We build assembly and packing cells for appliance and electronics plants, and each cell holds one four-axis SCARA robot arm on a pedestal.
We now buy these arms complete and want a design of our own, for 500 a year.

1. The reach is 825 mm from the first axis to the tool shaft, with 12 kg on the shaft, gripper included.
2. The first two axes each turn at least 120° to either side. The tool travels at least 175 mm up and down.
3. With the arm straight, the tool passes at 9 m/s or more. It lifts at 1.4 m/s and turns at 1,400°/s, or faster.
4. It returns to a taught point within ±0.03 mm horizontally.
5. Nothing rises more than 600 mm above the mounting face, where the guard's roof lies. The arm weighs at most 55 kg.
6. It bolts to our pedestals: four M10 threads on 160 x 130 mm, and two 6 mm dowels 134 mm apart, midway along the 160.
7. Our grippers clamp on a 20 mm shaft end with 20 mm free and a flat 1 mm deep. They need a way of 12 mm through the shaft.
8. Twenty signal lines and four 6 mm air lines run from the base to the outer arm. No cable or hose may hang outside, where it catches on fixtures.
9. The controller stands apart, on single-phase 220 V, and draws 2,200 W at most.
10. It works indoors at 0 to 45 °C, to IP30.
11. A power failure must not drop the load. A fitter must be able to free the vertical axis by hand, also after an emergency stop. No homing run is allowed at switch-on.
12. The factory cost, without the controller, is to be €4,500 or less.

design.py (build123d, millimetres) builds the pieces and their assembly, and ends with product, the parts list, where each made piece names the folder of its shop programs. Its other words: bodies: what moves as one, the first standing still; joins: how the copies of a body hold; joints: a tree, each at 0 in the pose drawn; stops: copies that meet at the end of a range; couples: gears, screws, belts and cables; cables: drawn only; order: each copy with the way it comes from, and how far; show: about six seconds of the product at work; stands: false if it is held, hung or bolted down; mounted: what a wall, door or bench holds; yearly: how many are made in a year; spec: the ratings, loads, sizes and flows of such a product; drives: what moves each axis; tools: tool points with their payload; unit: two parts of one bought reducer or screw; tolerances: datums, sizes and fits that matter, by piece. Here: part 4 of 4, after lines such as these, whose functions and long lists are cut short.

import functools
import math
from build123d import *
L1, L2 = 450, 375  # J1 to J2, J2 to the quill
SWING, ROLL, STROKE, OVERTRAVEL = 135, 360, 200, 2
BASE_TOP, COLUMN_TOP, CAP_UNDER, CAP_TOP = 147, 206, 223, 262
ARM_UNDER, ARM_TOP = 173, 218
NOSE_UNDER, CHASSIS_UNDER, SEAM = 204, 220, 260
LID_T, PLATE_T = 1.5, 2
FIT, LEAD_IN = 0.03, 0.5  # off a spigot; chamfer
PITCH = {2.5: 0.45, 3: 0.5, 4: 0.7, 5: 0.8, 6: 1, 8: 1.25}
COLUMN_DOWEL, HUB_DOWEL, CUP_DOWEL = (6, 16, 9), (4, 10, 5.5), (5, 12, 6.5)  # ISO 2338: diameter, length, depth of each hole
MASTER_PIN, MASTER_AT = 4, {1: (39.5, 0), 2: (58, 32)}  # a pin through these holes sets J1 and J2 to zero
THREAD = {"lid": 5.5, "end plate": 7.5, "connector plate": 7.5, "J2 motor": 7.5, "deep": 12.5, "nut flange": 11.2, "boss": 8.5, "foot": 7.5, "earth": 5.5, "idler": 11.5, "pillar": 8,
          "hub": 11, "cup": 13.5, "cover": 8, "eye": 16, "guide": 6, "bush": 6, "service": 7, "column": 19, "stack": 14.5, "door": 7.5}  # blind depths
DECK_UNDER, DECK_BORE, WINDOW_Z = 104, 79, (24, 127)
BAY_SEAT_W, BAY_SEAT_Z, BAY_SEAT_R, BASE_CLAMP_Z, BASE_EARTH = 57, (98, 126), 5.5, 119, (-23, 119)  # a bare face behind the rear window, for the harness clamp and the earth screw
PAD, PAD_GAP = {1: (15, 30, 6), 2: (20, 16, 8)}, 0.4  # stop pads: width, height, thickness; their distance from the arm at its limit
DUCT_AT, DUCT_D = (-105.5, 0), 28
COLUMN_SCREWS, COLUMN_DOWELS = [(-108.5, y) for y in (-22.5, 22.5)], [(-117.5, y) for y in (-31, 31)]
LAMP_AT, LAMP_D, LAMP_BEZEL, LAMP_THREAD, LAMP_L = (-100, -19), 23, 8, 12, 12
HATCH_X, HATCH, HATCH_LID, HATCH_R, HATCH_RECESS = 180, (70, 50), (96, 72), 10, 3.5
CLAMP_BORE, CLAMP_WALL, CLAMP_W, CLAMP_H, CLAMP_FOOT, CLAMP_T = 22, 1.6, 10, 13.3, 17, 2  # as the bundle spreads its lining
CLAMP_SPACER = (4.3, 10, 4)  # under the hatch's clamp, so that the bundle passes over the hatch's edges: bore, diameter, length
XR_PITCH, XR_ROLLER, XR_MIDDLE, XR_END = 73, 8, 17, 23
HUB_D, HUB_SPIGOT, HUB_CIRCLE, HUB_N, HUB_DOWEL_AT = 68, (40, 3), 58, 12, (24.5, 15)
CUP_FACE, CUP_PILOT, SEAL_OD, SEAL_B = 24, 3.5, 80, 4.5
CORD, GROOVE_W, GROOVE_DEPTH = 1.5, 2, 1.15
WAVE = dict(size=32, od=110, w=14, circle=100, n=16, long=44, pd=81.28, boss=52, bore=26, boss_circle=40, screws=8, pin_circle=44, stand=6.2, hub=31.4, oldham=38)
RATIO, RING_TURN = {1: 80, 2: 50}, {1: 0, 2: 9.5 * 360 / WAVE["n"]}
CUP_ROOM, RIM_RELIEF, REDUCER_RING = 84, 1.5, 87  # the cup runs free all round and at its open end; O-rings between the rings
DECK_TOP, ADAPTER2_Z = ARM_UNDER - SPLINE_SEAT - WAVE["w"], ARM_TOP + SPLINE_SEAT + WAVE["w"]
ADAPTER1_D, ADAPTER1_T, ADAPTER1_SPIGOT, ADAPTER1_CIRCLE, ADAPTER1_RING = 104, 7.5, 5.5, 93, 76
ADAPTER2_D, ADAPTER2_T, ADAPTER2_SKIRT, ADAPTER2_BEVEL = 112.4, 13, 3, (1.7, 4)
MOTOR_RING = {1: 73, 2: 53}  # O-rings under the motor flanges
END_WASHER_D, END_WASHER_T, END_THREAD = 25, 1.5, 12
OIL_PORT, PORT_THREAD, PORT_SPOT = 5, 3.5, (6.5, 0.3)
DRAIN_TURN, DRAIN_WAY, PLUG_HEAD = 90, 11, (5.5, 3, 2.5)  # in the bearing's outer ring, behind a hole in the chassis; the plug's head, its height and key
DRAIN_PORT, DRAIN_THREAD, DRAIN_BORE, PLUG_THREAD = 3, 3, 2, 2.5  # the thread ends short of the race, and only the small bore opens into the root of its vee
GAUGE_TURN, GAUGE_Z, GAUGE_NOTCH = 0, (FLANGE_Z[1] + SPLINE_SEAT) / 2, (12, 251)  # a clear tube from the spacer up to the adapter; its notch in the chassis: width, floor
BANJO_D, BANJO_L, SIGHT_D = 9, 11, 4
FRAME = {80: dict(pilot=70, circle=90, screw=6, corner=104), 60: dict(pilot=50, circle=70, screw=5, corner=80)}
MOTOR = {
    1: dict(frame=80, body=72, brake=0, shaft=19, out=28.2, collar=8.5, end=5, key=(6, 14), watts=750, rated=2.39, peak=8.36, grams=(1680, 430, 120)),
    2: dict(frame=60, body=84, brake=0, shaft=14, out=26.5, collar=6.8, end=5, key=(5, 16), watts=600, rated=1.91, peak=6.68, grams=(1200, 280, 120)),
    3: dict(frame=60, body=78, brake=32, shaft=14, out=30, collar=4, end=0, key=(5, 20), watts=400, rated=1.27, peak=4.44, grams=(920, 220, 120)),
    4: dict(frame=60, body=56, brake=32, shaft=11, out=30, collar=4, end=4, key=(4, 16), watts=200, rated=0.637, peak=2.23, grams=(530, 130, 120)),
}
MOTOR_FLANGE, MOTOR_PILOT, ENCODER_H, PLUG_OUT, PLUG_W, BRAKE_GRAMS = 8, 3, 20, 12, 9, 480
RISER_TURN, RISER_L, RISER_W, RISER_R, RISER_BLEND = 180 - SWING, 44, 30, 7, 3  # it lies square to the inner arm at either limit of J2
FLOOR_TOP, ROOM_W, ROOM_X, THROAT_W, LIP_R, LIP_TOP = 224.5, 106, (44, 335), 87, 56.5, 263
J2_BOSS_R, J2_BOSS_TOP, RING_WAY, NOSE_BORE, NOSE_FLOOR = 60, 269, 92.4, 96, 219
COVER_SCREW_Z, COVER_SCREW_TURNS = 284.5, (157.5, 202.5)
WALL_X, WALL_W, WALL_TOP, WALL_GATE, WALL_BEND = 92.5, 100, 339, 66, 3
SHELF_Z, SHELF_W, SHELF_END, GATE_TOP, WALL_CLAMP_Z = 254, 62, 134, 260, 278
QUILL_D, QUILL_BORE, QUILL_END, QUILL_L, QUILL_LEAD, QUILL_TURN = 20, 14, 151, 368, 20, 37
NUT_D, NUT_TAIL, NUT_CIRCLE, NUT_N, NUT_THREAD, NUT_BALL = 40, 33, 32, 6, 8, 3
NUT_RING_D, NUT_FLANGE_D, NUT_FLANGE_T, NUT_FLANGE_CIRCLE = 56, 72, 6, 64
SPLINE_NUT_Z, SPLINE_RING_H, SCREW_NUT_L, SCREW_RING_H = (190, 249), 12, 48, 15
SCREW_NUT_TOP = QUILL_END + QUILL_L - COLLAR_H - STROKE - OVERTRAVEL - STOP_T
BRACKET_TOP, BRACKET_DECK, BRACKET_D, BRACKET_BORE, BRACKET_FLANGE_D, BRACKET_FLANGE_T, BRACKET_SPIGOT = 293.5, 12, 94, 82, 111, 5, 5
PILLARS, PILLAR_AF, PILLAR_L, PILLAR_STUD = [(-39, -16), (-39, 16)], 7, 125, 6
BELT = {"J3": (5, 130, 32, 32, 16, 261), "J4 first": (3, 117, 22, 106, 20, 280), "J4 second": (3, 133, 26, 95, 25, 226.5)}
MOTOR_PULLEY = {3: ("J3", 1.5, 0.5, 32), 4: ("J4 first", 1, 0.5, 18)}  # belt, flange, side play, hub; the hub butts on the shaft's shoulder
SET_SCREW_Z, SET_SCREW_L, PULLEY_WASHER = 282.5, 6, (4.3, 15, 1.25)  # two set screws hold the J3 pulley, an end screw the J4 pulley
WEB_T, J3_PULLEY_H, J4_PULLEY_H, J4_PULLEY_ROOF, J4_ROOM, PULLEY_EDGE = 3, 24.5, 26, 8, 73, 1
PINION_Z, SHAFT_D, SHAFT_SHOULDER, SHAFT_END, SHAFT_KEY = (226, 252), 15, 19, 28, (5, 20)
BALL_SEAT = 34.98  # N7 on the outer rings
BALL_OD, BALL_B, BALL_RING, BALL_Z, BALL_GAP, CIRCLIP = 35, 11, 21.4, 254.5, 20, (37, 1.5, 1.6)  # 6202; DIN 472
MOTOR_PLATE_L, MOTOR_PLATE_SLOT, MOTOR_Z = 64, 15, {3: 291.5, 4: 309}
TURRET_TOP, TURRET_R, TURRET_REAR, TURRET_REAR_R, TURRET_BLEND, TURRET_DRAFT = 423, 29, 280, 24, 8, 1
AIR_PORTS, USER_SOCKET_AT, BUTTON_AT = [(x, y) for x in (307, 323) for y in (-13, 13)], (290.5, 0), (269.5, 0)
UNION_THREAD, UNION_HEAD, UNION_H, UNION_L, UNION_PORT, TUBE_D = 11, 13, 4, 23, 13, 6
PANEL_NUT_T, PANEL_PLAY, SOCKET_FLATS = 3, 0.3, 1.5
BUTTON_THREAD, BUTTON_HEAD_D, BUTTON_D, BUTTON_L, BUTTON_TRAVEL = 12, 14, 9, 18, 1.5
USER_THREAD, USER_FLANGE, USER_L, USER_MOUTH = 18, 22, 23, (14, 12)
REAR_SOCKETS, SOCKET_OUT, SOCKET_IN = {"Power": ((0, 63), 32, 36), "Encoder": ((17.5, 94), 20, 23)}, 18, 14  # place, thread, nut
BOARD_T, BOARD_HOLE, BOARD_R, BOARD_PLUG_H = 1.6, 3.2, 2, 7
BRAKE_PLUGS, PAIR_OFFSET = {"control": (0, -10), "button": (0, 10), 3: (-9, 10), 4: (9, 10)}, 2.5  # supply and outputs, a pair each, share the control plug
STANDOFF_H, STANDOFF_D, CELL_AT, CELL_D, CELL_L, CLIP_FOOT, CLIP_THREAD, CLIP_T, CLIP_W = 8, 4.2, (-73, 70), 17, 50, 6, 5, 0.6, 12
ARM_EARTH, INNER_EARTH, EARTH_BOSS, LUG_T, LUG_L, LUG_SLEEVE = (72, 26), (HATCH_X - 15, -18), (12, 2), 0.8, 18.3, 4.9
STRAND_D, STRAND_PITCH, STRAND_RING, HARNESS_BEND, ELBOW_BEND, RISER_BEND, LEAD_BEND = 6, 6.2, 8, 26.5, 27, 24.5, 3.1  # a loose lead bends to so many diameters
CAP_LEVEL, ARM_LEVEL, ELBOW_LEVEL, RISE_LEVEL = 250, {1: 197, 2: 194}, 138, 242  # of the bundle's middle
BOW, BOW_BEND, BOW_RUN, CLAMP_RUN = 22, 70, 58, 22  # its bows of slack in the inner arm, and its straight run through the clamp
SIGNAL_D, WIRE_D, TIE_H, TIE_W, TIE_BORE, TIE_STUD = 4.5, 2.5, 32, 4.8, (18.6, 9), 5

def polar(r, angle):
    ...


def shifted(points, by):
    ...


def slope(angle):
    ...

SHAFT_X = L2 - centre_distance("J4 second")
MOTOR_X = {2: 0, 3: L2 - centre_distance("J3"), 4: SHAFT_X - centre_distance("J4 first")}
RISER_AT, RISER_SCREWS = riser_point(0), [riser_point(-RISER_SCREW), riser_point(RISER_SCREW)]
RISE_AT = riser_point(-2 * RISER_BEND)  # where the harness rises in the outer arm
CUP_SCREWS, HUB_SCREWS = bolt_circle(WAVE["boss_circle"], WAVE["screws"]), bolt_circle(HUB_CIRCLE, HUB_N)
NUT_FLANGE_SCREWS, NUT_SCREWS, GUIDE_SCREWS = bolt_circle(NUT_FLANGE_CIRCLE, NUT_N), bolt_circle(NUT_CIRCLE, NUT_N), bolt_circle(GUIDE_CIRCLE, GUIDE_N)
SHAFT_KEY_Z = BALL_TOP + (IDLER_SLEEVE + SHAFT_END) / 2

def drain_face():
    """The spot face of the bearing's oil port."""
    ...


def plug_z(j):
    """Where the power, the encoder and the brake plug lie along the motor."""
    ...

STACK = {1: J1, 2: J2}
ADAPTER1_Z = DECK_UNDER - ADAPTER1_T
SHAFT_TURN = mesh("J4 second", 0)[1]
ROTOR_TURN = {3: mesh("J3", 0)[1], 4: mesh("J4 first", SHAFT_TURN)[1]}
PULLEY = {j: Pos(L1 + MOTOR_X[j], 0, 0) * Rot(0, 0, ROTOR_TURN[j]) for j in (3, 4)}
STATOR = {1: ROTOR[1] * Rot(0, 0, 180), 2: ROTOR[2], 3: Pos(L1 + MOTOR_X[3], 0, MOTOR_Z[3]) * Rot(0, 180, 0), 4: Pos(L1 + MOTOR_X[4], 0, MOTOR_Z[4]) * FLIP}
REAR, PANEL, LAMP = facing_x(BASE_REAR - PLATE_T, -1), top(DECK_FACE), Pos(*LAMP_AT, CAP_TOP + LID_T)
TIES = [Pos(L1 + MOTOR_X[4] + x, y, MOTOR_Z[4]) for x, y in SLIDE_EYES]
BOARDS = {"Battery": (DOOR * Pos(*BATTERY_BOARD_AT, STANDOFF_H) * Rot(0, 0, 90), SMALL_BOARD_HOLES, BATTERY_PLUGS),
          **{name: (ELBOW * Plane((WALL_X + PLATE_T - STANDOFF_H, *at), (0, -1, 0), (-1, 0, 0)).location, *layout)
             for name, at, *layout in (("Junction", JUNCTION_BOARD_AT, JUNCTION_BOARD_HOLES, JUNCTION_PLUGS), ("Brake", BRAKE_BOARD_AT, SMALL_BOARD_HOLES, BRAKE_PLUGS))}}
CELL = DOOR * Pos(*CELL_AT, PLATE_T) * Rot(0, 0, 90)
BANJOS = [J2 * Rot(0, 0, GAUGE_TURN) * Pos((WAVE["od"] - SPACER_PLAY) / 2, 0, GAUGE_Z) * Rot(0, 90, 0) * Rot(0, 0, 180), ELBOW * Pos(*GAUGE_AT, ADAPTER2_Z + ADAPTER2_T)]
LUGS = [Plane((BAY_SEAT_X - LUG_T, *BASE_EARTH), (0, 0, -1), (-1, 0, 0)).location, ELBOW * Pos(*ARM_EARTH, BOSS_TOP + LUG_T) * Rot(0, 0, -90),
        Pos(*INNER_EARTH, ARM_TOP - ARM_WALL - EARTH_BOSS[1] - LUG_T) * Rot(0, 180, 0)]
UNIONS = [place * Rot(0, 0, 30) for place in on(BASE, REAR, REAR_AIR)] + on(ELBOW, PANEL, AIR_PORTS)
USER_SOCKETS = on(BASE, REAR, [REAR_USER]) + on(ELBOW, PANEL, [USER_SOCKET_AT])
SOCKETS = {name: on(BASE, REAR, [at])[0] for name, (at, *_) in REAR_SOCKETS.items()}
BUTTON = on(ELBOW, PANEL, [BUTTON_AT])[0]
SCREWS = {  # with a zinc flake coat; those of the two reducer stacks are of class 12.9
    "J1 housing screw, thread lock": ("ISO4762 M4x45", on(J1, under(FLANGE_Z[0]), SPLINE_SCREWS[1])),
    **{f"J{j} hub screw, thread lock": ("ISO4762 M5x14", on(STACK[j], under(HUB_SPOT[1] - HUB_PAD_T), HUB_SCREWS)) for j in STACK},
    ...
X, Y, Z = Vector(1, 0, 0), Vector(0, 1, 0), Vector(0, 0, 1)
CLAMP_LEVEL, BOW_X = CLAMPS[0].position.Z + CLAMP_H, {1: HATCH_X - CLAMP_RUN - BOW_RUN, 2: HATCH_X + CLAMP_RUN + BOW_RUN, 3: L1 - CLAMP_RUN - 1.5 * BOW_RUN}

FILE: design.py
ARM_WAY = [  # corner, bend radius, body before and after the bend
    (Vector(*DUCT_AT, BASE_CLAMP_Z - CLAMP_W / 2), 0, None, "base"),
    (Vector(*DUCT_AT, CAP_LEVEL), HARNESS_BEND, "base", "base"),
    (Vector(0, 0, CAP_LEVEL), HARNESS_BEND, "base", "inner arm"),
    (Vector(0, 0, ARM_LEVEL[1]), HARNESS_BEND, None, "inner arm"),
    *[(Vector(x, y, z), BOW_BEND, "inner arm", "inner arm") for x, y, z in (
        (BOW_X[1] - BOW_RUN, 0, ARM_LEVEL[1]), (BOW_X[1], BOW, ARM_LEVEL[1]), (HATCH_X - CLAMP_RUN, 0, CLAMP_LEVEL), (HATCH_X + CLAMP_RUN, 0, CLAMP_LEVEL),
        (BOW_X[2], BOW, ARM_LEVEL[2]), (BOW_X[3], -BOW, ARM_LEVEL[2]), (BOW_X[3] + BOW_RUN, 0, ARM_LEVEL[2]))],
    (Vector(L1, 0, ARM_LEVEL[2]), HARNESS_BEND, "inner arm", "inner arm"),
    (Vector(L1, 0, ELBOW_LEVEL), HARNESS_BEND, "outer arm", "outer arm"),
    (Vector(L1 + RISER_AT[0], RISER_AT[1], ELBOW_LEVEL), 0, None, None),
]
RISER_WAY = [  # from the outer arm's clamp back down to the elbow
    (Vector(L1 + RISE_AT[0], RISE_AT[1], WALL_CLAMP_Z + CLAMP_W / 2), 0, None, "outer arm"),
    (Vector(L1 + RISE_AT[0], RISE_AT[1], RISE_LEVEL), RISER_BEND, "outer arm", "outer arm"),
    (Vector(L1 + RISER_AT[0], RISER_AT[1], RISE_LEVEL), RISER_BEND, None, "outer arm"),
    (Vector(L1 + RISER_AT[0], RISER_AT[1], ELBOW_LEVEL), ELBOW_BEND, "outer arm", "outer arm"),
    (Vector(L1, 0, ELBOW_LEVEL), 0, None, None),
]
VIA = {  # the loose ends: how far each runs straight from its start, its corners, and how far straight to its end
    "J2 power, in the base": (9, (-76, -27, 55), (-80, 51, 44), 19), "J2 power": (7, 17),
    "J3 power, in the base": (14, (-52, -57, 65), (-59, 21, 38), 14), "J3 power": (9, (503, -12, 314), 13),
    "J4 power, in the base": (9, (-69, 4, 24), (-126, 31, 53), (-120, 14, 79), 27), "J4 power, to its tie": (20, (533, -35, 353), 11), "J4 power": (36, (735, -30, 345), 9),
    "encoders, in the base": (66, (-85, -41, 63), (-102, 0, 94), 3), "encoders": (2, (532, -30, 333), (502, -15, 338), 30),
    "user lines, in the base": (71, (-98, -22, 35), 3), "user lines, to its tie": (4, (538, -41, 351), (575, -47, 357), 11), "user lines": (5, (675, -34, 352), 13),
    "air 1, in the base": (17, (-75, -14, 54), 5), "air 1, to its tie": (82, (608, -45, 359), 4), "air 1": (9, 14),
    "air 2, in the base": (9, (-63, 0, 47), 8), "air 2, to its tie": (4, (537, -12, 349), (559, -36, 358), 47), "air 2": (15, 14),
    "air 3, in the base": (19, (-77, 7, 76), (-93, 11, 94), 6), "air 3, to its tie": (2, (529, -16, 352), (579, -45, 333), 3), "air 3": (37, 12),
    "air 4, in the base": (21, (-89, -1, 81), 11), "air 4, to its tie": (6, (518, -16, 303), (506, -17, 325), (533, -48, 346), 33), "air 4": (10, (703, -26, 332), 11),
    "chassis earth, in the base": (1, (-78, -2, 63), (-108, -2, 91), 1), "chassis earth": (1, (527, -32, 300), (508, -36, 316), 6),
    "brake supply, in the base": (10, (-110, 15, 83), (-106, -3, 71), 8), "brake supply": (15, 11),
    "brake outputs, in the base": (32, (-83, 7, 91), (-100, 3, 101), 2), "brake outputs": (13, (522, -25, 308), 9),
    "J1 power": (12, (-80, 40, 84), (-65, -24, 76), 24),
    "J1 encoder": (9, (-57, 18, 88), 26),
    "base earth": (3, (-76, -28, 50), 3),
    "cell": (23, (-89, 22, 44), 12),
    "backup": (11, (-101, -9, 26), (-87, 24, 32), 6),
    "J2 encoder": (14, 14),
    "J3 encoder": (8, (508, 17, 297), 13),
    "J4 encoder, to its tie": (18, (522, 13, 340), (565, 36, 347), 31), "J4 encoder": (4, (670, 45, 346), 29),
    "J3 brake": (16, 7),
    "J4 brake, to its tie": (21, (527, 30, 342), 17), "J4 brake": (10, 17),
    "button, to its tie": (17, (524, 36, 343), 51), "button": (8, 24),
    "arm earth, in the base": (9, (-81, -4, 65), 6), "arm earth": (7, (89, 2, 191), 3),
    "lamp, in the base": (27, (-106, -5, 70), 1), "lamp": (6, (-106, -40, 261), (-86, -32, 240), 7),
    "oil gauge": (22, 6),
}


def follow(way, offset):
    """The stops of a strand that keeps its place in the bundle along the way."""
    stops = []
    for k, (corner, radius, before, after) in enumerate(way):
        coming = (corner - way[k - 1][0] if k else way[1][0] - corner).normalized()
        going = (way[k + 1][0] - corner).normalized() if k + 1 < len(way) else coming
        angle = coming.get_angle(going) if radius else 0
        stops += [(before, corner - coming * radius * slope(angle / 2) + offset, coming)] if before else []
        offset = offset.rotate(Axis((0, 0, 0), coming.cross(going)), angle) if angle else offset
        stops += [(after, corner + going * radius * slope(angle / 2) + offset, going)] if after else []
    return stops


def round_pack(u, v):
    """Where the strand at (u, v) of the square pack lies in the round one; thin leads, at half steps, lie in its gaps."""
    step, bearing = max(abs(u), abs(v)), math.degrees(math.atan2(v, u))
    return Vector(*polar(step * STRAND_RING, bearing)) if step % 1 == 0 else Vector(*polar((STRAND_D + WIRE_D) / 2, bearing - 22.5))


def trunk(u, v):
    """The stops of a strand from the column's foot to the clamp in the outer arm."""
    packs = [follow(RISER_WAY, pack.rotate(Axis.Z, RISER_TURN)) for pack in (round_pack(u, v), Vector(u, v) * STRAND_PITCH)]
    return follow(ARM_WAY, round_pack(u, v)) + [(body, point, -heading) for body, point, heading in (packs[0][:2] + packs[1][2:])[::-1]]


def loose(name, d, body, start, end):
    """The stops of a loose end between two points with their headings."""
    (p, out), (q, into), (first, *corners, last) = start[-2:], end[-2:], VIA[name]
    bends = [(corner, LEAD_BEND * d, body, body) for corner in (p + out * first, *map(Vector, corners), q - into * last)]
    return follow([(p, 0, None, body), *bends, (q, 0, body, None)], Vector())


def cable(d, colour, stops):
    stops = [stop for stop, after in zip(stops, stops[1:]) if (after[1] - stop[1]).length > 0.5] + stops[-1:]
    return {"d": d, "finish": f"{colour} plastic", "through": [[body, [round(c, 2) for c in point], [round(c, 3) for c in heading]] for body, point, heading in stops]}


def port(place, x=0, y=0, z=0, out=Z):
    """A point of a piece, and the way in which a lead leaves it."""
    point = (place * Pos(x, y, z)).position
    return point, (place * Pos(Vector(x, y, z) + out)).position - point


def pin(name, y, z):
    return port(SOCKETS[name], y, -z, -SOCKET_IN, -Z)


def motor_port(j, k):
    """The power (0), encoder (1) or brake (2) plug."""
    return port(STATOR[j], MOTOR[j]["frame"] / 2 + PLUG_OUT, 0, plug_z(j)[k], X)


def board_port(name, plug, aside=0):
    return port(BOARDS[name][0] * Pos(aside, 0, 0), *BOARDS[name][2][plug], BOARD_T + BOARD_PLUG_H)


def tie(k, n, place):
    """One of n places round the bundle in a cable tie."""
    return port(TIES[k], 0, *shifted([polar((TIE_BORE[k] - (STRAND_D, SIGNAL_D)[k]) / 2, 360 * place / n)], (0, TIE_H))[0], X)


def lead(name, d, body, start, end, tied=None):
    """From one port to another, or by a cable tie."""
    end = (end[0], -end[1])
    return loose(name, d, body, start, end) if not tied else loose(f"{name}, to its tie", d, body, start, tied) + loose(name, d, body, tied, end)


def strand(name, d, start, place, end, tied=None):
    stops = trunk(*place)
    return loose(f"{name}, in the base", d, "base", start, stops[0]) + stops + lead(name, d, "outer arm", stops[-1], end, tied)


def harness():
    lugs, unions = [port(place, LUG_L, 0, LUG_SLEEVE / 2, X) for place in LUGS], [port(place, 0, 0, -UNION_L, -Z) for place in UNIONS]
    users, lamp_way, earth_way = [port(place, 0, 0, -USER_L, -Z) for place in USER_SOCKETS], follow(ARM_WAY, round_pack(0, -0.5))[:2], follow(ARM_WAY, round_pack(0.5, -0.5))[:9]
    strands = [  # name, diameter, colour, start, place in the bundle, end, tie
        ("J2 power", STRAND_D, "orange", pin("Power", -4, 7), (-1, 0), motor_port(2, 0)),
        ("J3 power", STRAND_D, "orange", pin("Power", 4, 7), (-1, 1), motor_port(3, 0)),
        ("J4 power", STRAND_D, "orange", pin("Power", -10, 2), (-1, -1), motor_port(4, 0), tie(0, 6, 0)),
        ("encoders", STRAND_D, "green", pin("Encoder", -1, 4), (0, 0), board_port("Junction", "trunk")),
        ("user lines", STRAND_D, "grey", users[0], (0, -1), users[1], tie(0, 6, 1)),
        *[(f"air {k + 1}", TUBE_D, "blue", unions[k], place, unions[4 + k], tie(0, 6, 2 + k)) for k, place in enumerate(((1, -1), (1, 0), (1, 1), (0, 1)))],
        ("chassis earth", WIRE_D, "yellow", pin("Power", 0, 1), (-0.5, -0.5), lugs[1]),
        ("brake supply", WIRE_D, "black", pin("Encoder", 5, 4), (-0.5, 0.5), board_port("Brake", "control", -PAIR_OFFSET)),
        ("brake outputs", WIRE_D, "black", pin("Encoder", 6, 0), (0.5, 0.5), board_port("Brake", "control", PAIR_OFFSET)),
    ]
    leads = [  # name, diameter, colour, body, start, end, tie
        ("J1 power", STRAND_D, "orange", "base", pin("Power", 6, -8), motor_port(1, 0)),
        ("J1 encoder", SIGNAL_D, "green", "base", pin("Encoder", -3, -4), motor_port(1, 1)),
        ("base earth", WIRE_D, "yellow", "base", pin("Power", -11, -5), lugs[0]),
        ("cell", WIRE_D, "red", "base", port(CELL, -CELL_L / 2, 0, CLIP_FOOT + CELL_D / 2, -X), board_port("Battery", "cell")),
        ("backup", WIRE_D, "red", "base", board_port("Battery", "backup"), pin("Encoder", 3, -5)),
        *[(f"J{j} encoder", SIGNAL_D, "green", "outer arm", board_port("Junction", j), motor_port(j, 1), tie(1, 3, 0) if j == 4 else None) for j in (2, 3, 4)],
        *[(f"J{j} brake", WIRE_D, "black", "outer arm", board_port("Brake", j), motor_port(j, 2), tie(1, 3, 1) if j == 4 else None) for j in (3, 4)],
        ("button", WIRE_D, "black", "outer arm", board_port("Brake", "button"), port(BUTTON, 0, 0, -BUTTON_L - 5, -Z), tie(1, 3, 2)),
    ]
    return [
        *[cable(d, colour, strand(name, d, *way)) for name, d, colour, *way in strands],
        *[cable(d, colour, lead(name, d, *way)) for name, d, colour, *way in leads],
        cable(WIRE_D, "yellow", loose("arm earth, in the base", WIRE_D, "base", pin("Power", 11, 2), earth_way[0]) + earth_way + lead("arm earth", WIRE_D, "inner arm", earth_way[-1], lugs[2])),
        cable(WIRE_D, "black", loose("lamp, in the base", WIRE_D, "base", pin("Encoder", -6, 1), lamp_way[0]) + lamp_way + lead("lamp", WIRE_D, "base", lamp_way[-1], port(LAMP, 0, 0, -LAMP_L, -Z))),
        cable(SIGHT_D, "clear", lead("oil gauge", SIGHT_D, "outer arm", *(port(place, BANJO_L, 0, BANJO_L / 2, X) for place in BANJOS))),
    ]


# ======== Product

COUNT = {name: len(places) for name, (_, places) in SCREWS.items()}
UP, DOWN, FORE, AFT, FAR, NEAR = [0, 0, 1], [0, 0, -1], [1, 0, 0], [-1, 0, 0], [0, 1, 0], [0, -1, 0]


def copies(*names):
    """A name with a number is that copy; one without stands for the only copy, or for all screws of that name."""
    return [copy for name in names for copy in ([name] if name[-1].isdigit() else [f"{name}-{k + 1}" for k in range(COUNT.get(name, 1))])]


def some(name, *numbers):
    return [f"{name}-{k}" for k in numbers]


def put(way, travel, *names):
    return {"put": list(names) if names[0][0] == "@" else copies(*names), "from": list(way), "travel": travel}


def first(*names):
    return {"put": copies(*names)}


def looped(name):
    return {"put": copies(name), "in_place": "wound"}


def group(name, *steps):
    return {"group": name, "steps": list(steps)}


def heading(angle):
    return [round(c, 4) for c in (*polar(1, angle), 0)]


def made(folder, material, finish, **more):
    return {"folder": folder, "material": material, "finish": finish, **more}


def bought(name, material, finish, grams, threads=(), **more):
    return {"bought": name, "material": material, "finish": finish, "grams": grams, **({"threads": list(threads)} if threads else {}), **more}


def thread(d, start, end, male=False, pitch=None):
    return {"male": male, "d": d, "pitch": pitch or PITCH[d], "from": list(start), "to": list(end)}


def barrel(d, length, pitch=1):
    return [thread(d, (0, 0, 0), (0, 0, -length), True, pitch)]


def panel_nut(d, grams, pitch=1):
    return bought(f"panel nut M{d} x {pitch}", "nickel brass", "nickel", grams, [thread(d, (0, 0, 0), (0, 0, PANEL_NUT_T), pitch=pitch)])


def motor_parts(j):
    return [f"J{j} motor {part}" for part in ("stator", "rotor", "encoder", "brake")[:4 if MOTOR[j]["brake"] else 3]]


def motor_pieces(j):
    m, (width, length) = MOTOR[j], MOTOR[j]["key"]
    name = f"AC servo motor 220 V {m['watts']} W, {m['frame']} frame, {m['rated']} N m, peak {m['peak']} N m, 6500 rpm, 20-bit absolute encoder, "
    name += "24 V brake 1.5 N m" if m["brake"] else f"oil seal, keyed shaft {m['shaft']} shortened to {m['out']}"
    end = [thread(m["end"], (0, 0, m["out"]), (0, 0, m["out"] - END_THREAD))] if m["end"] else []
    parts = [bought(name, "aluminium", "black paint", m["grams"][0]), bought(name, "steel", "bright steel", m["grams"][1], end),
             bought(name, "PBT", "dark grey plastic", m["grams"][2]), bought(name, "steel", "blackened steel", BRAKE_GRAMS)]
    return {**dict(zip(motor_parts(j), parts)), f"J{j} key": key_piece(width, length)}


def key_piece(width, length):
    return bought(f"parallel key DIN6885 A {width} x {width} x {length}, steel C45", "steel C45", "bright steel", round(0.0072 * width * width * length, 1))


def reducer_pieces(j, rated, peak, lubricant):
    name = (f"strain wave reducer, high-torque cup component set {WAVE['size']} with Oldham coupling, {RATIO[j]} to 1, {rated} N m, peak {peak} N m, {lubricant}, "
            f"ordered with input bore {MOTOR[j]['shaft']}, {WAVE['n']} ring holes for M4 and two dowel holes in the cup")
    return {f"J{j} circular spline": bought(name, "cast iron", "grey steel", 445), f"J{j} flexspline": bought(name, "alloy steel", "bright steel", 178),
            f"J{j} wave generator": bought(name, "bearing steel", "bright steel", 267)}


def belt_piece(name, grams):
    pitch, teeth, _, _, width, _ = BELT[name]
    return bought(f"timing belt AT{pitch}, polyurethane with steel cords, {width} wide, endless, {pitch * teeth} long, {teeth} teeth", "polyurethane rubber", "black rubber", grams, flexible=True)


def pulley_piece(j, material, finish, grams):
    pitch, _, teeth, _, width, _ = BELT[MOTOR_PULLEY[j][0]]
    bore, hub = MOTOR[j]["shaft"], MOTOR_PULLEY[j][3]
    tapping = [] if MOTOR[j]["end"] else [thread(4, (*polar(hub / 2, a), SET_SCREW_Z), (*polar(bore / 2, a), SET_SCREW_Z)) for a in (0, 90)]
    return bought(f"timing pulley AT{pitch}, {teeth} teeth, {width} mm belt, bore {bore}, keyway", material, finish, grams, tapping)


def nut_threads(z, way):
    return [thread(4, (x, y, z), (x, y, z + way * NUT_THREAD)) for x, y in NUT_SCREWS]


def output_steps(j, inward):
    """Bearing, flexspline and spacer of J1 or J2, built on the bench; inward is the way from the arm into the joint."""
    outward, plug = [-c for c in inward], [put(heading(RING_TURN[2] - GAUGE_TURN), 20, "Spacer plug, thread sealant")] if j == 1 else []
    return group(
        f"J{j} output",
        first(f"Crossed roller bearing outer ring-{j}", f"Crossed roller bearing inner ring-{j}", f"Lip seal-{j}"),
        put(outward, 20, f"Hub dowel-{j}"),
        put(inward, 30, *some("Cup dowel", 2 * j - 1, 2 * j)),
        put(inward, 60, f"J{j} flexspline"),
        put(inward, 60, f"Flexspline ring-{j}"),
        put(inward, 80, f"J{j} flexspline screw, thread lock"),
        group(f"J{j} spacer", first(f"Reducer spacer-{j}"), put(outward, 10, f"Reducer O-ring-{2 * j - 1}"), put(inward, 10, f"Reducer O-ring-{2 * j}"), *plug),
        put(inward, 50, f"@J{j} spacer"),
    )


def board_steps(name, standoffs, behind, ahead):
    return [put(behind, 20, *some("Standoff", *standoffs)), put(ahead, 20, f"{name} board"), put(ahead, 20, f"{name} board screw")]


def motor_steps(j, ahead, plate):
    """A motor on its plate, with the key in its shaft; ahead is the way the shaft points."""
    seal = [put(ahead, 45, f"J{j} motor O-ring")] if j in MOTOR_RING else []
    return [first(*motor_parts(j)), *seal, put(ahead, 45, plate), put([-c for c in ahead], 150, f"J{j} motor screw"), put(heading(ROTOR_TURN.get(j, 0)), 10, f"J{j} key")]


def generator_steps(j, ahead, seal):
    return [put(ahead, 10, seal), put(ahead, 35, f"J{j} wave generator"), put(ahead, 10, f"Shaft washer-{j}"), put(ahead, 20, f"J{j} shaft screw, thread lock")]


def pulley_steps(j):
    holders = [put(DOWN, 20, f"J{j} shaft washer"), put(DOWN, 20, f"J{j} shaft screw, thread lock")] if MOTOR[j]["end"] else [
        put(heading(ROTOR_TURN[j] + a), 60, f"J{j} pulley set screw, thread lock-{k}") for k, a in ((1, 0), (2, 90))]
    return [put(DOWN, 40, f"J{j} motor pulley"), *holders]


def hinge(name, on_body, moves, x, z, swing=None):
    return {"name": name, "type": "hinge", "on": on_body, "moves": moves, "at": [x, 0, z], "axis": UP, **({"range": [-swing, swing]} if swing else {})}


def drive(j, rated, peak, speed, **more):
    return {"joint": f"J{j}", "by": copies(*motor_parts(j)[:2]), "rated": rated, "peak": peak, "speed": speed, "brake": bool(MOTOR[j]["brake"]), **more}


def seat(d, z, size, x=0):
    """The fit of a bore or spigot about an upright axis."""
    return {"at": [x, 0, z], "d": d, "size": size, "ra": 1.6}


def dowelled(z):
    return [{"at": [x, y, z], "d": COLUMN_DOWEL[0], "position": 0.025} for x, y in COLUMN_DOWELS]


def held(*features):
    return {"general": "ISO 2768-mK", "features": list(features)}


SILVER, SHEET, IRON, DUCTILE, STEEL, ALLOY, CAST_ALLOY = "silver paint", "steel DC01", "cast iron", "ductile iron", "steel C45", "aluminium 6061-T6", "aluminium A356"
ROLLER = "flanged crossed roller output bearing for a size 32 cup set, preloaded, with lip seal, M3 oil port with a bore of 2 and oil groove, pitch circle 73, 27 kN, static 35 kN"
BALL_SCREW, BALL_SPLINE = "ball screw and spline shaft 20 x 20, hollow, with rotary nut on angular contact bearing", "rotary ball spline nut 20 on angular contact bearing"
LAMP_NAME, SWITCH = "LED dome signal lamp 24 V 0.5 W, M12", "panel push button 12 mm, momentary, flush, 2 A"
PENNY = bought("large or penny washer M5, 25 x 1.5, zinc steel", "steel", "zinc steel", 5.5)

product = {
    "name": "Four-axis SCARA robot arm, 825 mm, 12 kg",
    "yearly": 500,
    "pieces": {
        "Base": made("base", IRON, SILVER),
        "Bottom cover": made("bottom_cover", SHEET, "zinc steel"),
        "Connector plate": made("connector_plate", SHEET, "zinc steel"),
        "Battery door": made("battery_door", SHEET, SILVER),
        "Shoulder cap": made("shoulder_cap", IRON, SILVER),
        "Cap lid": made("cap_lid", SHEET, SILVER),

        "Reducer spacer": made("reducer_spacer", STEEL, "blackened steel"),
        "Flexspline ring": made("flexspline_ring", "alloy steel 42CrMo4", "ground steel"),
        **{f"J{j} motor adapter": made(f"j{j}_motor_adapter", STEEL, "blackened steel") for j in STACK},
        "Inner arm": made("inner_arm", DUCTILE, SILVER),
        "Hatch lid": made("hatch_lid", SHEET, SILVER),
        "Chafe disc": made("chafe_disc", "acetal (POM)", "light grey plastic"),
        "Arm end plate": made("arm_end_plate", SHEET, SILVER),
        "Cable bush": made("cable_bush", "acetal (POM)", "light grey plastic"),
        "Elbow housing": made("elbow_housing", CAST_ALLOY, SILVER),
        "Elbow lid": made("elbow_lid", SHEET, SILVER),
        "Chassis": made("chassis", CAST_ALLOY, SILVER),
        "Harness bracket": made("harness_bracket", SHEET, "zinc steel"),
        "Service lid": made("service_lid", SHEET, SILVER),
        "Motor plate": made("motor_plate", "structural steel S355", "zinc steel"),
        "Countershaft housing": made("countershaft_housing", ALLOY, "aluminium"),
        "Countershaft": made("countershaft", STEEL, "blackened steel"),
        "Idler pulley": made("idler_pulley", ALLOY, "aluminium"),
        "J3 nut pulley": made("j3_nut_pulley", ALLOY, "aluminium"),
        "J4 nut pulley": made("j4_nut_pulley", ALLOY, "aluminium"),
        "Guide ring": made("guide_ring", SHEET, "zinc steel"),
        "Nut bracket": made("nut_bracket", STEEL, "blackened steel"),
        "Quill boss": made("quill_boss", ALLOY, "aluminium"),
        "Stop collar": made("stop_collar", "stainless steel 303", "chrome"),
        "Cover": made("cover", "PC-ABS V0", "white plastic"),
        "Quill guard": made("quill_guard", "acetal (POM)", "black plastic"),
        "Socket plate": made("socket_plate", SHEET, "zinc steel"),
        "User panel": made("user_panel", SHEET, "grey paint"),
        "Battery board": made("battery_board", "FR4", "green plastic"),
        "Junction board": made("junction_board", "FR4", "green plastic"),
        "Brake board": made("brake_board", "FR4", "green plastic"),
        **{name: piece for j in MOTOR for name, piece in motor_pieces(j).items()},
        **reducer_pieces(1, 153, 395, "in grease to 4800 rpm"),
        **reducer_pieces(2, 99, 281, "in oil to 7000 rpm"),
        "Crossed roller bearing outer ring": bought(ROLLER, "bearing steel", "ground steel", 440, [thread(DRAIN_PORT, drain_face().origin, drain_face().offset(-DRAIN_THREAD).origin)]),
        "Crossed roller bearing inner ring": bought(ROLLER, "bearing steel", "ground steel", 770,
                                                    [thread(5, (*at, 0), (*at, THREAD["hub"])) for at in HUB_SCREWS] + [thread(8, (*at, CUP_FACE), (*at, CUP_FACE - THREAD["cup"])) for at in CUP_SCREWS]),
        "Lip seal": bought(ROLLER, "rubber NBR", "black rubber", 8),
        "Oil plug": bought("blanking plug M3 with sealing ring, hexagon socket 2.5", "nickel brass", "nickel", 0.6, barrel(DRAIN_PORT, PLUG_THREAD, PITCH[DRAIN_PORT])),
        "Breather": bought("breather M5 with oil-repellent membrane and sealing ring", "nickel brass", "nickel", 3, barrel(OIL_PORT, PORT_THREAD, PITCH[OIL_PORT])),
        "Oil gauge elbow": bought("push-in banjo elbow M5 for 4 mm tube, hexagon socket 2.5, with thread sealant", "nickel brass", "nickel", 7, barrel(OIL_PORT, PORT_THREAD, PITCH[OIL_PORT])),
        "Reducer O-ring": {"bought": f"ORING {REDUCER_RING}x{CORD}"},
        "J1 adapter O-ring": {"bought": f"ORING {ADAPTER1_RING}x{CORD}"},
        **{f"J{j} motor O-ring": {"bought": f"ORING {bore}x{CORD}"} for j, bore in MOTOR_RING.items()},
        "Slot washer": {"bought": "ISO7089 M5"},
        "Shaft washer": PENNY,
        "Idler washer": PENNY,
        "J4 shaft washer": bought("large or penny washer M4, 15 x 1.25, zinc steel", "steel", "zinc steel", 1.6),
        "Idler sleeve": bought("spacer sleeve 15.2 x 19 x 5, steel", "steel", "bright steel", 4),
        "Idler key": key_piece(*SHAFT_KEY),
        "Ball bearing outer ring": {"bought": "BEARING 6202"},
        "Ball bearing inner ring": {"bought": "BEARING 6202"},
        "Bearing spacer": bought("spacer sleeve 15.2 x 19 x 20, steel", "steel", "bright steel", 16),
        "Circlip": bought("bore circlip DIN 472 35 x 1.5, groove 37 x 1.6", "spring steel", "blackened spring steel", 3.5),
        "Snap ring": bought("round wire snap ring DIN 7993 A20, on a shaft 20, wire 2", "spring steel", "blackened spring steel", 1.5),
        "J3 motor pulley": pulley_piece(3, "aluminium", "aluminium", 110),
        "J4 motor pulley": pulley_piece(4, "steel", "blackened steel", 46),
        "J3 belt": belt_piece("J3", 35),
        "J4 first belt": belt_piece("J4 first", 16),
        "J4 second belt": belt_piece("J4 second", 23),
        "Quill": bought(BALL_SCREW, "hardened steel", "chrome", 450),
        "Screw nut": bought(BALL_SCREW, "bearing steel", "ground steel", 350, nut_threads(SCREW_NUT_TOP - SCREW_NUT_L, 1)),
        "Screw nut bearing ring": bought(BALL_SCREW, "bearing steel", "ground steel", 255),
        "Spline nut": bought(BALL_SPLINE, "bearing steel", "ground steel", 380, nut_threads(SPLINE_NUT_Z[1], -1)),
        "Spline nut bearing ring": bought(BALL_SPLINE, "bearing steel", "ground steel", 230),
        **{f"J{j} buffer": bought(f"polyurethane stop pad {w} x {h} x {t}, 90 Shore A", "polyurethane rubber", "light grey plastic", round(0.0012 * w * h * t, 1)) for j, (w, h, t) in PAD.items()},
        "Stop washer": bought("polyurethane buffer washer 22 x 33 x 3, 90 Shore A", "polyurethane rubber", "grey rubber", 1.7),
        "Dowel": {"bought": "ISO2338 {}x{}".format(*COLUMN_DOWEL)},
        "Hub dowel": {"bought": "ISO2338 {}x{}".format(*HUB_DOWEL)},
        "Cup dowel": {"bought": "ISO2338 {}x{}".format(*CUP_DOWEL)},
        "Standoff": {"bought": f"STANDOFF M3x{STANDOFF_H}"},
        "Pillar": bought(f"male-female hexagon standoff M4 x {PILLAR_L} + {PILLAR_STUD}, 7 across flats, steel", "steel", "zinc steel", 41,
                         [thread(4, (0, 0, 0), (0, 0, -PILLAR_STUD), True), thread(4, (0, 0, PILLAR_L), (0, 0, PILLAR_L - 2 * PILLAR_STUD))]),
        "Harness clamp": bought("rubber-lined P-clip, 21 when shut, with M4 clinch nut", "steel", "zinc steel", 12, [thread(4, (0, CLAMP_FOOT, 0), (0, CLAMP_FOOT, 5))]),
        "Clamp spacer": bought("spacer sleeve {} x {} x {}, zinc steel".format(*CLAMP_SPACER), "steel", "zinc steel", 2),
        "Edge strip": bought(f"rubber U-channel edge protector for {PLATE_T} mm sheet, cut {WALL_W} long", "rubber CR", "black rubber", 1.4),
        "Master hole plug": bought(f"ribbed push-in blanking plug for a hole of {MASTER_PIN}, nylon", "PA6", "black plastic", 0.3),
        "Base clamp": bought("rubber-lined P-clip, 21 when shut, for an M4 screw", "steel", "zinc steel", 11),
        **{name: bought("cable tie 4.8 on a nylon post with M4 stud", "PA6", "black plastic", 3, barrel(4, TIE_STUD, PITCH[4])) for name in ("Cable tie", "Small cable tie")},
        "Status lamp": bought(LAMP_NAME, "nickel brass", "chrome", 22, barrel(LAMP_THREAD, LAMP_L)),
        "Status lamp dome": bought(LAMP_NAME, "PC", "white plastic", 2),
        "Lamp nut": panel_nut(LAMP_THREAD, 1.2),
        "Brake release switch": bought(SWITCH, "stainless steel 304", "stainless steel", 5, barrel(BUTTON_THREAD, BUTTON_THREAD, 0.75)),
        "Brake release button": bought(SWITCH, "stainless steel 304", "stainless steel", 0.8),
        "Switch nut": panel_nut(BUTTON_THREAD, 1.1, 0.75),
        "Power socket": bought("circular panel socket, barrel M32 x 1.5, 12 poles and leading earth, keyed, 500 V 20 A", "nickel brass", "nickel", 95, barrel(REAR_SOCKETS["Power"][1], SOCKET_IN, 1.5)),
        "Power socket nut": panel_nut(REAR_SOCKETS["Power"][1], 8, 1.5),
        "Encoder socket": bought("circular panel socket M17, barrel M20 x 1.5, 17 poles, keyed, shielded, 60 V 3 A", "nickel brass", "nickel", 35, barrel(REAR_SOCKETS["Encoder"][1], SOCKET_IN, 1.5)),
        "Encoder socket nut": panel_nut(REAR_SOCKETS["Encoder"][1], 3.5, 1.5),
        "User socket": bought("self-latching push-pull panel socket M18 x 1, 26 poles, keyed, 2 A", "nickel brass", "nickel", 28, barrel(USER_THREAD, USER_L)),
        "User socket nut": panel_nut(USER_THREAD, 4),
        "Air union": bought("push-in bulkhead union for 6 mm tube, M11 x 0.75, 1 MPa", "nickel brass", "nickel", 11, barrel(UNION_THREAD, UNION_L, 0.75)),
        "Union nut": panel_nut(UNION_THREAD, 1.3, 0.75),
        "Earth terminal": bought("insulated ring lug M4 for an earth wire of 1.5 mm2", "copper, tinned", "tin", 0.8),
        "Earth washer": bought("serrated lock washer DIN 6798 A 4.3, zinc steel", "spring steel", "zinc steel", 0.2),  # drawn pressed flat
        "Backup cell": bought("lithium thionyl chloride primary cell ER17500, 3.6 V 3.4 Ah, with lead and plug", "steel", "purple plastic", 24),
        "Cell clip": bought("spring clip for a cell of 17, with blind M3 foot", "spring steel", "zinc steel", 4, [thread(3, (0, 0, 0), (0, 0, CLIP_THREAD))]),
        **{name: {"bought": size, "finish": "zinc steel"} for name, (size, _) in SCREWS.items()},
    },
    "bodies": {
        "base": copies("Base"),
        "J1 rotor": copies("J1 motor rotor", "J1 key", "J1 wave generator", "Shaft washer-1", "J1 shaft screw, thread lock"),
        "inner arm": copies("Inner arm", "End plate screw, thread lock", "Bush screw, thread lock", "Chafe disc screw, thread lock", "Hatch lid", "Hatch screw, thread lock", "Harness clamp-1", "Clamp spacer", "Hatch clamp screw, thread lock",
                            "Earth washer-3", "Earth terminal-3", "Inner arm earth screw", *some("Cup dowel", 1, 2, 3, 4),
                            *(name for j in STACK for name in (f"Arm end plate-{j}", f"Cable bush-{j}", f"Chafe disc-{j}", f"Crossed roller bearing inner ring-{j}", f"Hub dowel-{j}", f"J{j} hub screw, thread lock",
                                                               f"J{j} flexspline", f"Flexspline ring-{j}", f"J{j} flexspline screw, thread lock"))),
        "outer arm": copies(
            "Chassis", "Crossed roller bearing outer ring-2", "Lip seal-2", "Reducer spacer-2", *some("Reducer O-ring", 3, 4, 5), "J2 circular spline", "J2 motor adapter", "J2 motor O-ring", "J2 adapter screw, thread lock",
            "J2 housing screw, thread lock", "Oil plug-2", "Breather", *some("Oil gauge elbow", 1, 2), *(name for j in (2, 3, 4) for name in (*motor_parts(j), f"J{j} motor screw") if "rotor" not in name),
            *(f"{name}-{k}" for name in ("Motor plate", "Service lid", "J2 buffer", "Ball bearing outer ring", "Pillar") for k in (1, 2)),
            "J3 plate screw", "J4 plate screw", "Service lid screw, thread lock", "Elbow housing", "Riser screw", "Elbow lid", "Elbow lid screw, thread lock",
            "Harness bracket", "Edge strip", "Harness bracket screw, thread lock", "Harness clamp-2", "Clamp screw, thread lock", "Master hole plug", "Cable tie", "Small cable tie", *some("Standoff", *range(5, 13)),
            "Junction board", "Junction board screw", "Brake board", "Brake board screw", *some("Slot washer", *range(1, 13)), "Earth washer-2", "Earth terminal-2", "Earth screw-2",
            "J3 belt", "J4 first belt", "J4 second belt", "Countershaft housing", "Countershaft housing screw", "Circlip",
            "Spline nut bearing ring", "Spline nut flange screw", "Nut bracket", "Bracket screw", "Screw nut bearing ring", "Screw nut flange screw", "Quill boss", "Quill boss screw",
            "Cover", "Cover screw, nylon patch lock", "Quill guard", "Socket plate", "Socket plate screw, nylon patch lock", "User panel", "Panel screw, nylon patch lock", "User socket-2", "User socket nut-2", *some("Air union", 5, 6, 7, 8), *some("Union nut", 5, 6, 7, 8), "Brake release switch", "Switch nut"),
        "J2 rotor": copies("J2 motor rotor", "J2 key", "J2 wave generator", "Shaft washer-2", "J2 shaft screw, thread lock"),
        "J3 rotor": copies("J3 motor rotor", "J3 key", "J3 motor pulley", "J3 pulley set screw, thread lock"),
        "J4 rotor": copies("J4 motor rotor", "J4 key", "J4 motor pulley", "J4 shaft washer", "J4 shaft screw, thread lock"),
        "countershaft": copies("Countershaft", *some("Ball bearing inner ring", 1, 2), "Bearing spacer", "Idler sleeve", "Idler key", "Idler pulley", "Idler washer", "Idler screw, thread lock"),
        "spline nut": copies("Spline nut", "J4 nut pulley", "J4 nut pulley screw, thread lock", *some("Guide ring", 1, 2), "Guide ring screw, thread lock", "Stop washer-1"),
        "screw nut": copies("Screw nut", "J3 nut pulley", "J3 nut pulley screw, thread lock", "Stop washer-2"),
        "quill": copies("Quill", *some("Stop collar", 1, 2), "Collar screw, thread lock", "Snap ring"),
        "button": copies("Brake release button"),
    },
    "joins": [
        *[[f"Hub dowel-{j}", f"Crossed roller bearing inner ring-{j}", "press"] for j in STACK],
        *[[f"J{j} buffer-{k}", seat, "glue"] for j, seat in ((1, "Base-1"), (2, "Chassis-1")) for k in (1, 2)],
        *[[f"Cup dowel-{k}", f"Crossed roller bearing inner ring-{j}", "press"] for j in STACK for k in (2 * j - 1, 2 * j)],
        *[[f"Dowel-{k}", "Base-1", "press"] for k in (1, 2)],  # m6 in H7, tapped in and trapped between blind holes
        *[[f"Standoff-{k}", "Battery door-1" if k < 5 else "Harness bracket-1", "press"] for k in range(1, 13)],  # self-clinching; their knurled heads are left undrawn
        *[[f"Stop collar-{k}", "Quill-1", "clamp"] for k in (1, 2)],
        *[[f"Ball bearing outer ring-{k}", "Countershaft housing-1", "press"] for k in (1, 2)],
        ["Master hole plug-1", "Chassis-1", "press"],
        ["Edge strip-1", "Harness bracket-1", "glue"],  # contact adhesive
        ["Circlip-1", "Countershaft housing-1", "snap"],
        ["Snap ring-1", "Quill-1", "snap"],
        ["Stop washer-1", "Spline nut-1", "glue"],
        ["Stop washer-2", "Screw nut-1", "glue"],
        ["Cell clip-1", "Backup cell-1", "clamp"],  # a spring clip, drawn as the cell spreads it
    ],
    "joints": [
        hinge("J1", "base", "inner arm", 0, ARM_UNDER - XR_MIDDLE, SWING),
        hinge("J2", "inner arm", "outer arm", L1, ARM_TOP + XR_MIDDLE, SWING),
        hinge("J4", "outer arm", "spline nut", L1 + L2, NOSE_FLOOR, ROLL),
        {"name": "J3", "type": "slide", "on": "spline nut", "moves": "quill", "at": [L1 + L2, 0, NOSE_FLOOR], "axis": UP, "range": [-STROKE - OVERTRAVEL, OVERTRAVEL]},
        hinge("J1 rotor", "base", "J1 rotor", 0, ADAPTER1_Z),
        hinge("J2 rotor", "outer arm", "J2 rotor", L1, ADAPTER2_Z + ADAPTER2_T),
        *[hinge(f"J{j} rotor", "outer arm", f"J{j} rotor", L1 + MOTOR_X[j], MOTOR_Z[j]) for j in PULLEY],
        hinge("countershaft", "outer arm", "countershaft", L1 + SHAFT_X, BALL_Z + BALL_B),
        hinge("screw nut", "outer arm", "screw nut", L1 + L2, BRACKET_TOP),
        {"name": "brake release", "type": "slide", "on": "outer arm", "moves": "button", "at": [L1 + BUTTON_AT[0], BUTTON_AT[1], TURRET_TOP], "axis": DOWN, "range": [0, BUTTON_TRAVEL]},
    ],
    # The controller limits J1 and J2 half a degree, and J3 the overtravel, short of their buffers. The buffers hold the drives' peaks;
    # behind them the column, which is one casting with the base, and the chassis's lug take an overrun. They cannot stop a loaded arm at
    # full speed unharmed: the drives brake it first, and short the windings of J1 and J2 when they trip or lose their supply.
    "stops": [{"joint": "J3", "at": OVERTRAVEL, "between": ["Stop collar-1", "Stop washer-1"]}, {"joint": "J3", "at": -STROKE - OVERTRAVEL, "between": ["Stop collar-2", "Stop washer-2"]}],
    "couples": [
        {"follows": "J1 rotor", "drive": "J1", "ratio": -RATIO[1], "between": copies("J1 wave generator", "J1 flexspline"), "unit": True},
        {"follows": "J2 rotor", "drive": "J2", "ratio": RATIO[2], "between": copies("J2 wave generator", "J2 flexspline"), "unit": True},
        {"follows": "screw nut", "drive": "J3", "ratio": -360 / QUILL_LEAD, "between": copies("Screw nut", "Quill"), "unit": True},  # the nut also turns once for each turn of J4
        {"follows": "J3 rotor", "drive": "screw nut", "between": copies("J3 motor pulley", "J3 nut pulley"), "belt": "J3 belt-1"},
        {"follows": "countershaft", "drive": "J4", "between": copies("Countershaft", "J4 nut pulley"), "belt": "J4 second belt-1"},
        {"follows": "J4 rotor", "drive": "countershaft", "between": copies("J4 motor pulley", "Idler pulley"), "belt": "J4 first belt-1"},
    ],
    # At top speed the reducers' inputs turn at 4800 rpm (J1, in grease) and 6250 rpm (J2, in oil up to the middle of the wave generator).
    # J2's level shows in the clear tube, at the middle of the circular spline. The oil is let out by the plug in the chassis's far flank, and filled by the breather's port.
    "drives": [drive(1, 140, 300, 360), drive(2, 72, 240, 750), drive(3, 360, 700, 1666, **{"with": "J4"}), drive(4, 10.5, 24, 1600)],
    "tools": [{"on": "Quill-1", "at": [L1 + L2, 0, QUILL_END], "payload_kg": 12}],
    # The controller stands in its own cabinet, on 220 V single phase, 2.2 kVA, and slows the arm before it draws more than 2,200 W. Its two-channel stop circuit brakes the axes, cuts the drives
    #   and opens the relay contacts of the brake outputs; it leaves the 24 V, 1 A control supply on.
    #   When that supply is dead, a battery of 24 V, 1.2 Ah in the cabinet feeds the release button.
    # Power socket, 20 A a pole: 220 V three-phase from drives 1 to 4, by the orange cables, to J1 (4.5 A, 16 A peak), J2 (3.6 A, 13 A), J3 (2.6 A, 9 A)
    #   and J4 (1.4 A, 5 A), in cores of 0.75 mm2; earth by the yellow wires to screws of their own in base, inner arm and chassis,
    #   and by its shell to the connector plate. It carries no low voltage.
    # Encoder socket: 5 V, 0.6 A and four serial pairs to the drives' encoder inputs. J1 has its own green cable; the green trunk goes to the
    #   junction board, which feeds the encoders of J2, J3 and J4. 24 V, 20 mA from the motors-on output goes by a black lead to the lamp.
    # Brakes of J3 and J4, 24 V, 0.3 A each: two black pairs take the control supply and the two brake outputs from the encoder socket to one plug on the brake board.
    #   Its diodes feed each coil from its output or from the release button, so that the button frees the quill after an emergency stop too.
    #   A two-way suppressor across each coil lets it swing to 47 V when it is cut, so that the brake closes in about 25 ms.
    # Backup cell, 3.6 V, 0.2 mA: by the red leads through the battery board to the encoder socket, and on to all four encoders.
    #   Cell and board come out with the battery door, on a loop of lead; the fresh cell is plugged in before the old one is pulled.
    # User sockets: twenty lines of 24 V, 0.5 A in the grey cable. Four blue air tubes of 6, 0.59 MPa.
    # Every lead in the base has slack for drawing the connector plate out. The harness's sleeve and the single wires of its strands are left undrawn
    "cables": harness(),
    # The strands are drawn in one by one from the base, with both joints centred and the lids and the hatch off. The clamps are closed round the bundle
    # where a hand reaches them, the base's through the rear window. The socket plate is connected before the cover goes on; the order lists them alone
    "order": [
        first("Base"),
        put(UP, 60, "J1 circular spline"),
        output_steps(1, DOWN),
        put(UP, 60, "@J1 output"),
        put(UP, 60, "J1 housing screw, thread lock"),
        put(heading(RING_TURN[2] - DRAIN_TURN), 10, "Oil plug-1"),
        group("J1 drive", *motor_steps(1, UP, "J1 motor adapter"), *generator_steps(1, UP, "J1 adapter O-ring")),
        put(DOWN, 140, "@J1 drive"),
        put(DOWN, 120, "J1 adapter screw, thread lock"),
        group("inner arm", first("Inner arm"), *[put(DOWN, 50, name) for name in ("Earth washer-3", "Earth terminal-3", "Inner arm earth screw")]),
        put(UP, 30, "@inner arm"),
        put(UP, 60, "J1 hub screw, thread lock"),
        put(AFT, 20, "Arm end plate-1"),
        put(AFT, 20, *some("End plate screw, thread lock", 1, 2, 3, 4)),
        put(FORE, 20, "Arm end plate-2"),
        put(FORE, 20, *some("End plate screw, thread lock", 5, 6, 7, 8)),
        group("J2", first("Chassis"), output_steps(2, UP), put(UP, 70, "@J2 output"), put(UP, 50, "J2 circular spline"), put(UP, 60, "J2 housing screw, thread lock"),
              group("J2 drive", *motor_steps(2, DOWN, "J2 motor adapter"), *generator_steps(2, DOWN, "Reducer O-ring-5")), put(UP, 60, "@J2 drive"), put(UP, 140, "J2 adapter screw, thread lock"),
              put(heading(DRAIN_TURN), 30, "Oil plug-2"), put(heading(GAUGE_TURN), 15, "Oil gauge elbow-1"), put(UP, 30, "Oil gauge elbow-2", "Breather"),
              *[put(heading(side * (RISER_TURN + 90)), 10, f"J2 buffer-{k}") for k, side in ((1, 1), (2, -1))]),
        put(UP, 30, "@J2"),
        put(DOWN, 60, "J2 hub screw, thread lock"),
        *[put(way, 50, f"{name}-{j}") for j, way in ((1, UP), (2, DOWN)) for name in ("Chafe disc", "Chafe disc screw, thread lock")],
        put(UP, 20, "Cable bush-1"),
        put(UP, 20, *some("Bush screw, thread lock", 1, 2)),
        put(DOWN, 20, "Cable bush-2"),
        put(DOWN, 20, *some("Bush screw, thread lock", 3, 4)),
        put(DOWN, 70, "Elbow housing"),
        put(UP, 90, "Riser screw"),
        *[put(UP, 50, name) for name in ("Earth washer-2", "Earth terminal-2", "Earth screw-2")],
        group("harness bracket", first("Harness bracket"), put(UP, 10, "Edge strip"), *board_steps("Junction", range(5, 9), FORE, AFT), *board_steps("Brake", range(9, 13), FORE, AFT),
              put(AFT, 20, "Harness clamp-2"), put(FORE, 20, "Clamp screw, thread lock")),
        put(UP, 120, "@harness bracket"),
        put(UP, 120, "Harness bracket screw, thread lock"),
        *[put(heading(side * (SWING - 90)), 10, f"J1 buffer-{k}") for k, side in ((1, 1), (2, -1))],
        put(UP, 20, *some("Dowel", 1, 2)),
        put(UP, 30, "Shoulder cap"),
        put(UP, 80, "Column screw"),
        *[put(AFT, 60, name) for name in ("Earth washer-1", "Earth terminal-1", "Earth screw-1", "Base clamp", "Base clamp screw, thread lock")],
        group("hatch", first("Hatch lid"), put(UP, 20, "Clamp spacer"), put(UP, 20, "Harness clamp-1"), put(DOWN, 20, "Hatch clamp screw, thread lock")),
        put(DOWN, 40, "@hatch"),
        put(DOWN, 20, "Hatch screw, thread lock"),
        put(UP, 90, "Spline nut", "Spline nut bearing ring"),
        put(UP, 60, "Spline nut flange screw"),
        group("J4 nut pulley", first("J4 nut pulley"), put(DOWN, 20, "Guide ring-1"), put(DOWN, 20, *some("Guide ring screw, thread lock", 1, 2, 3))),
        put(UP, 50, "@J4 nut pulley"),
        put(UP, 30, "J4 nut pulley screw, thread lock"),
        put(UP, 50, "J4 second belt"),
        put(UP, 20, "Guide ring-2"),
        put(UP, 20, *some("Guide ring screw, thread lock", 4, 5, 6)),
        group("countershaft", first("Countershaft housing"), put(UP, 60, "Ball bearing outer ring-1", "Ball bearing inner ring-1"), put(DOWN, 80, "Countershaft"), put(UP, 70, "Bearing spacer"),
              put(UP, 50, "Ball bearing outer ring-2", "Ball bearing inner ring-2"), put(UP, 40, "Circlip"), put(UP, 40, "Idler sleeve"), put(heading(SHAFT_TURN), 10, "Idler key")),
        put(UP, 50, "@countershaft"),
        put(UP, 40, *some("Slot washer", 9, 10, 11, 12)),
        put(UP, 40, "Countershaft housing screw"),
        group("quill", first("Quill", "Screw nut", "Screw nut bearing ring"), put(DOWN, 160, "Nut bracket"), put(UP, 40, "Screw nut flange screw"), put(DOWN, 140, "J3 nut pulley"),
              put(DOWN, 130, "J3 nut pulley screw, thread lock"), put(UP, 220, "Stop washer-2"), put(DOWN, 140, "J3 belt")),
        put(UP, 160, "@quill"),
        put(UP, 50, "Bracket screw"),
        group("J3 drive", *motor_steps(3, DOWN, "Motor plate-1"), *pulley_steps(3)),
        put(UP, 60, "@J3 drive"),
        put(UP, 40, *some("Slot washer", 1, 2, 3, 4)),
        put(UP, 40, "J3 plate screw"),
        put(UP, 50, "Idler pulley"),
        put(UP, 20, "Idler washer"),
        put(UP, 20, "Idler screw, thread lock"),
        group("J4 drive", *motor_steps(4, DOWN, "Motor plate-2"), *pulley_steps(4)),
        put(UP, 50, "@J4 drive"),
        looped("J4 first belt"),
        put(UP, 40, *some("Slot washer", 5, 6, 7, 8)),
        put(UP, 40, "J4 plate screw"),
        put(UP, 20, "Cable tie", "Small cable tie"),
        put(DOWN, 70, "Quill boss"),
        put(DOWN, 30, "Quill boss screw"),
        put(DOWN, 50, "Stop washer-1"),
        put(DOWN, 40, "Stop collar-1"),
        put(UP, 20, "Stop collar-2"),
        put(UP, 10, "Snap ring"),  # the collar is slid down while the ring springs on, and is then drawn up over it
        put(heading(QUILL_TURN - 90), 40, "Collar screw, thread lock"),
        put(UP, 30, *some("Pillar", 1, 2)),
        group("socket plate", first("Socket plate"), put(UP, 30, *some("Air union", 5, 6, 7, 8)), put(DOWN, 30, *some("Union nut", 5, 6, 7, 8)), put(UP, 30, "Brake release switch", "Brake release button"),
              put(DOWN, 30, "Switch nut"), put(UP, 30, "User socket-2"), put(DOWN, 30, "User socket nut-2")),
        put(UP, 30, "@socket plate"),
        put(UP, 20, "Socket plate screw, nylon patch lock"),
        put(UP, 40, "Master hole plug"),
        put(UP, 280, "Cover"),
        *[put(heading(a), 30, f"Cover screw, nylon patch lock-{k + 1}") for k, a in enumerate(COVER_SCREW_TURNS)],
        put(UP, 220, "Quill guard"),
        put(UP, 130, "User panel"),
        put(UP, 20, "Panel screw, nylon patch lock"),
        put(DOWN, 20, *some("Service lid", 1, 2)),
        put(DOWN, 20, "Service lid screw, thread lock"),
        put(DOWN, 20, "Elbow lid"),
        put(DOWN, 20, "Elbow lid screw, thread lock"),
        group("cap lid", first("Cap lid"), put(UP, 20, "Status lamp", "Status lamp dome"), put(DOWN, 20, "Lamp nut")),
        put(UP, 30, "@cap lid"),
        put(UP, 20, "Cap lid screw, thread lock"),
        group("connector plate", first("Connector plate"), put(AFT, 30, "Power socket", "Encoder socket", *some("Air union", 1, 2, 3, 4)), put(FORE, 30, "Power socket nut", "Encoder socket nut", *some("Union nut", 1, 2, 3, 4)),
              put(AFT, 30, "User socket-1"), put(FORE, 30, "User socket nut-1")),
        put(AFT, 30, "@connector plate"),
        put(AFT, 30, "Connector plate screw, thread lock"),
        group("battery door", first("Battery door"), *board_steps("Battery", range(1, 5), FAR, NEAR), put(NEAR, 20, "Cell clip"), put(FAR, 20, "Cell clip screw, thread lock"), put(UP, 60, "Backup cell")),
        put(FAR, 40, "@battery door"),
        put(FAR, 20, "Battery door screw, nylon patch lock"),
        put(DOWN, 20, "Bottom cover"),
        put(DOWN, 20, "Bottom cover screw, thread lock"),
    ],
    "show": [
        {"move": {"J1": -70, "J2": 80}, "seconds": 1},
        {"move": {"J3": -130}, "seconds": 0.6},
        {"move": {"J3": 0}, "seconds": 0.6},
        {"move": {"J1": 70, "J2": -80, "J4": 180}, "seconds": 1.6},
        {"move": {"J3": -130, "J4": 270}, "seconds": 0.6},
        {"move": {"J3": 0}, "seconds": 0.6},
        {"move": {"J1": 0, "J2": 0, "J4": 0}, "seconds": 1},
    ],
    "tolerances": {
        "Base": held(seat(WAVE["od"], BASE_TOP - 10, "H7"), seat(DECK_BORE, DECK_UNDER + 3, "H7"), *dowelled(COLUMN_TOP - 3)),
        "Shoulder cap": held(dowelled(COLUMN_TOP + 3)[0]),
        "J1 motor adapter": held(seat(DECK_BORE - FIT, ADAPTER1_T + 1, "h7"), seat(FRAME[80]["pilot"], 2, "H7")),
        "J2 motor adapter": held(seat(WAVE["od"], -1, "H7"), seat(FRAME[60]["pilot"], ADAPTER2_T - 2, "H7")),
        "Inner arm": held(seat(HUB_SPIGOT[0], ARM_UNDER + 2, "H7"), seat(HUB_SPIGOT[0], ARM_TOP - 2, "H7", L1)),
        "Chassis": held(seat(WAVE["od"], SEAM, "H7"), seat(NOSE_BORE, LIP_TOP - 3, "H7", L2), seat(NUT_RING_D, NOSE_FLOOR - 5, "H7", L2)),
        "J3 nut pulley": held(seat(NUT_D, J3_PULLEY_H / 2, "H7")),
        "J4 nut pulley": held(seat(NUT_D, WEB_T + 2, "H7")),
        "Idler pulley": held(seat(SHAFT_D, SHAFT_KEY_Z, "H7")),
        "Quill boss": held(seat(NUT_RING_D - FIT, NOSE_UNDER + 1, "h8")),
        "Nut bracket": held(seat(NOSE_BORE - FIT, LIP_TOP - 2, "h7"), seat(NUT_RING_D, BRACKET_TOP - 5, "H7")),
        "Countershaft": held(seat(SHAFT_D, BALL_Z + BALL_B / 2, "js6")),
        "Countershaft housing": held(seat(BALL_SEAT, BALL_Z + BALL_B / 2, "JS7")),
    },
    "stands": False,
    "mounted": ["Base-1"],
    "spec": {"grams": 48000, "volts": 220, "watts": 2200, "ip": 30, "ambient": 45, "celsius": [0, 45]},
}
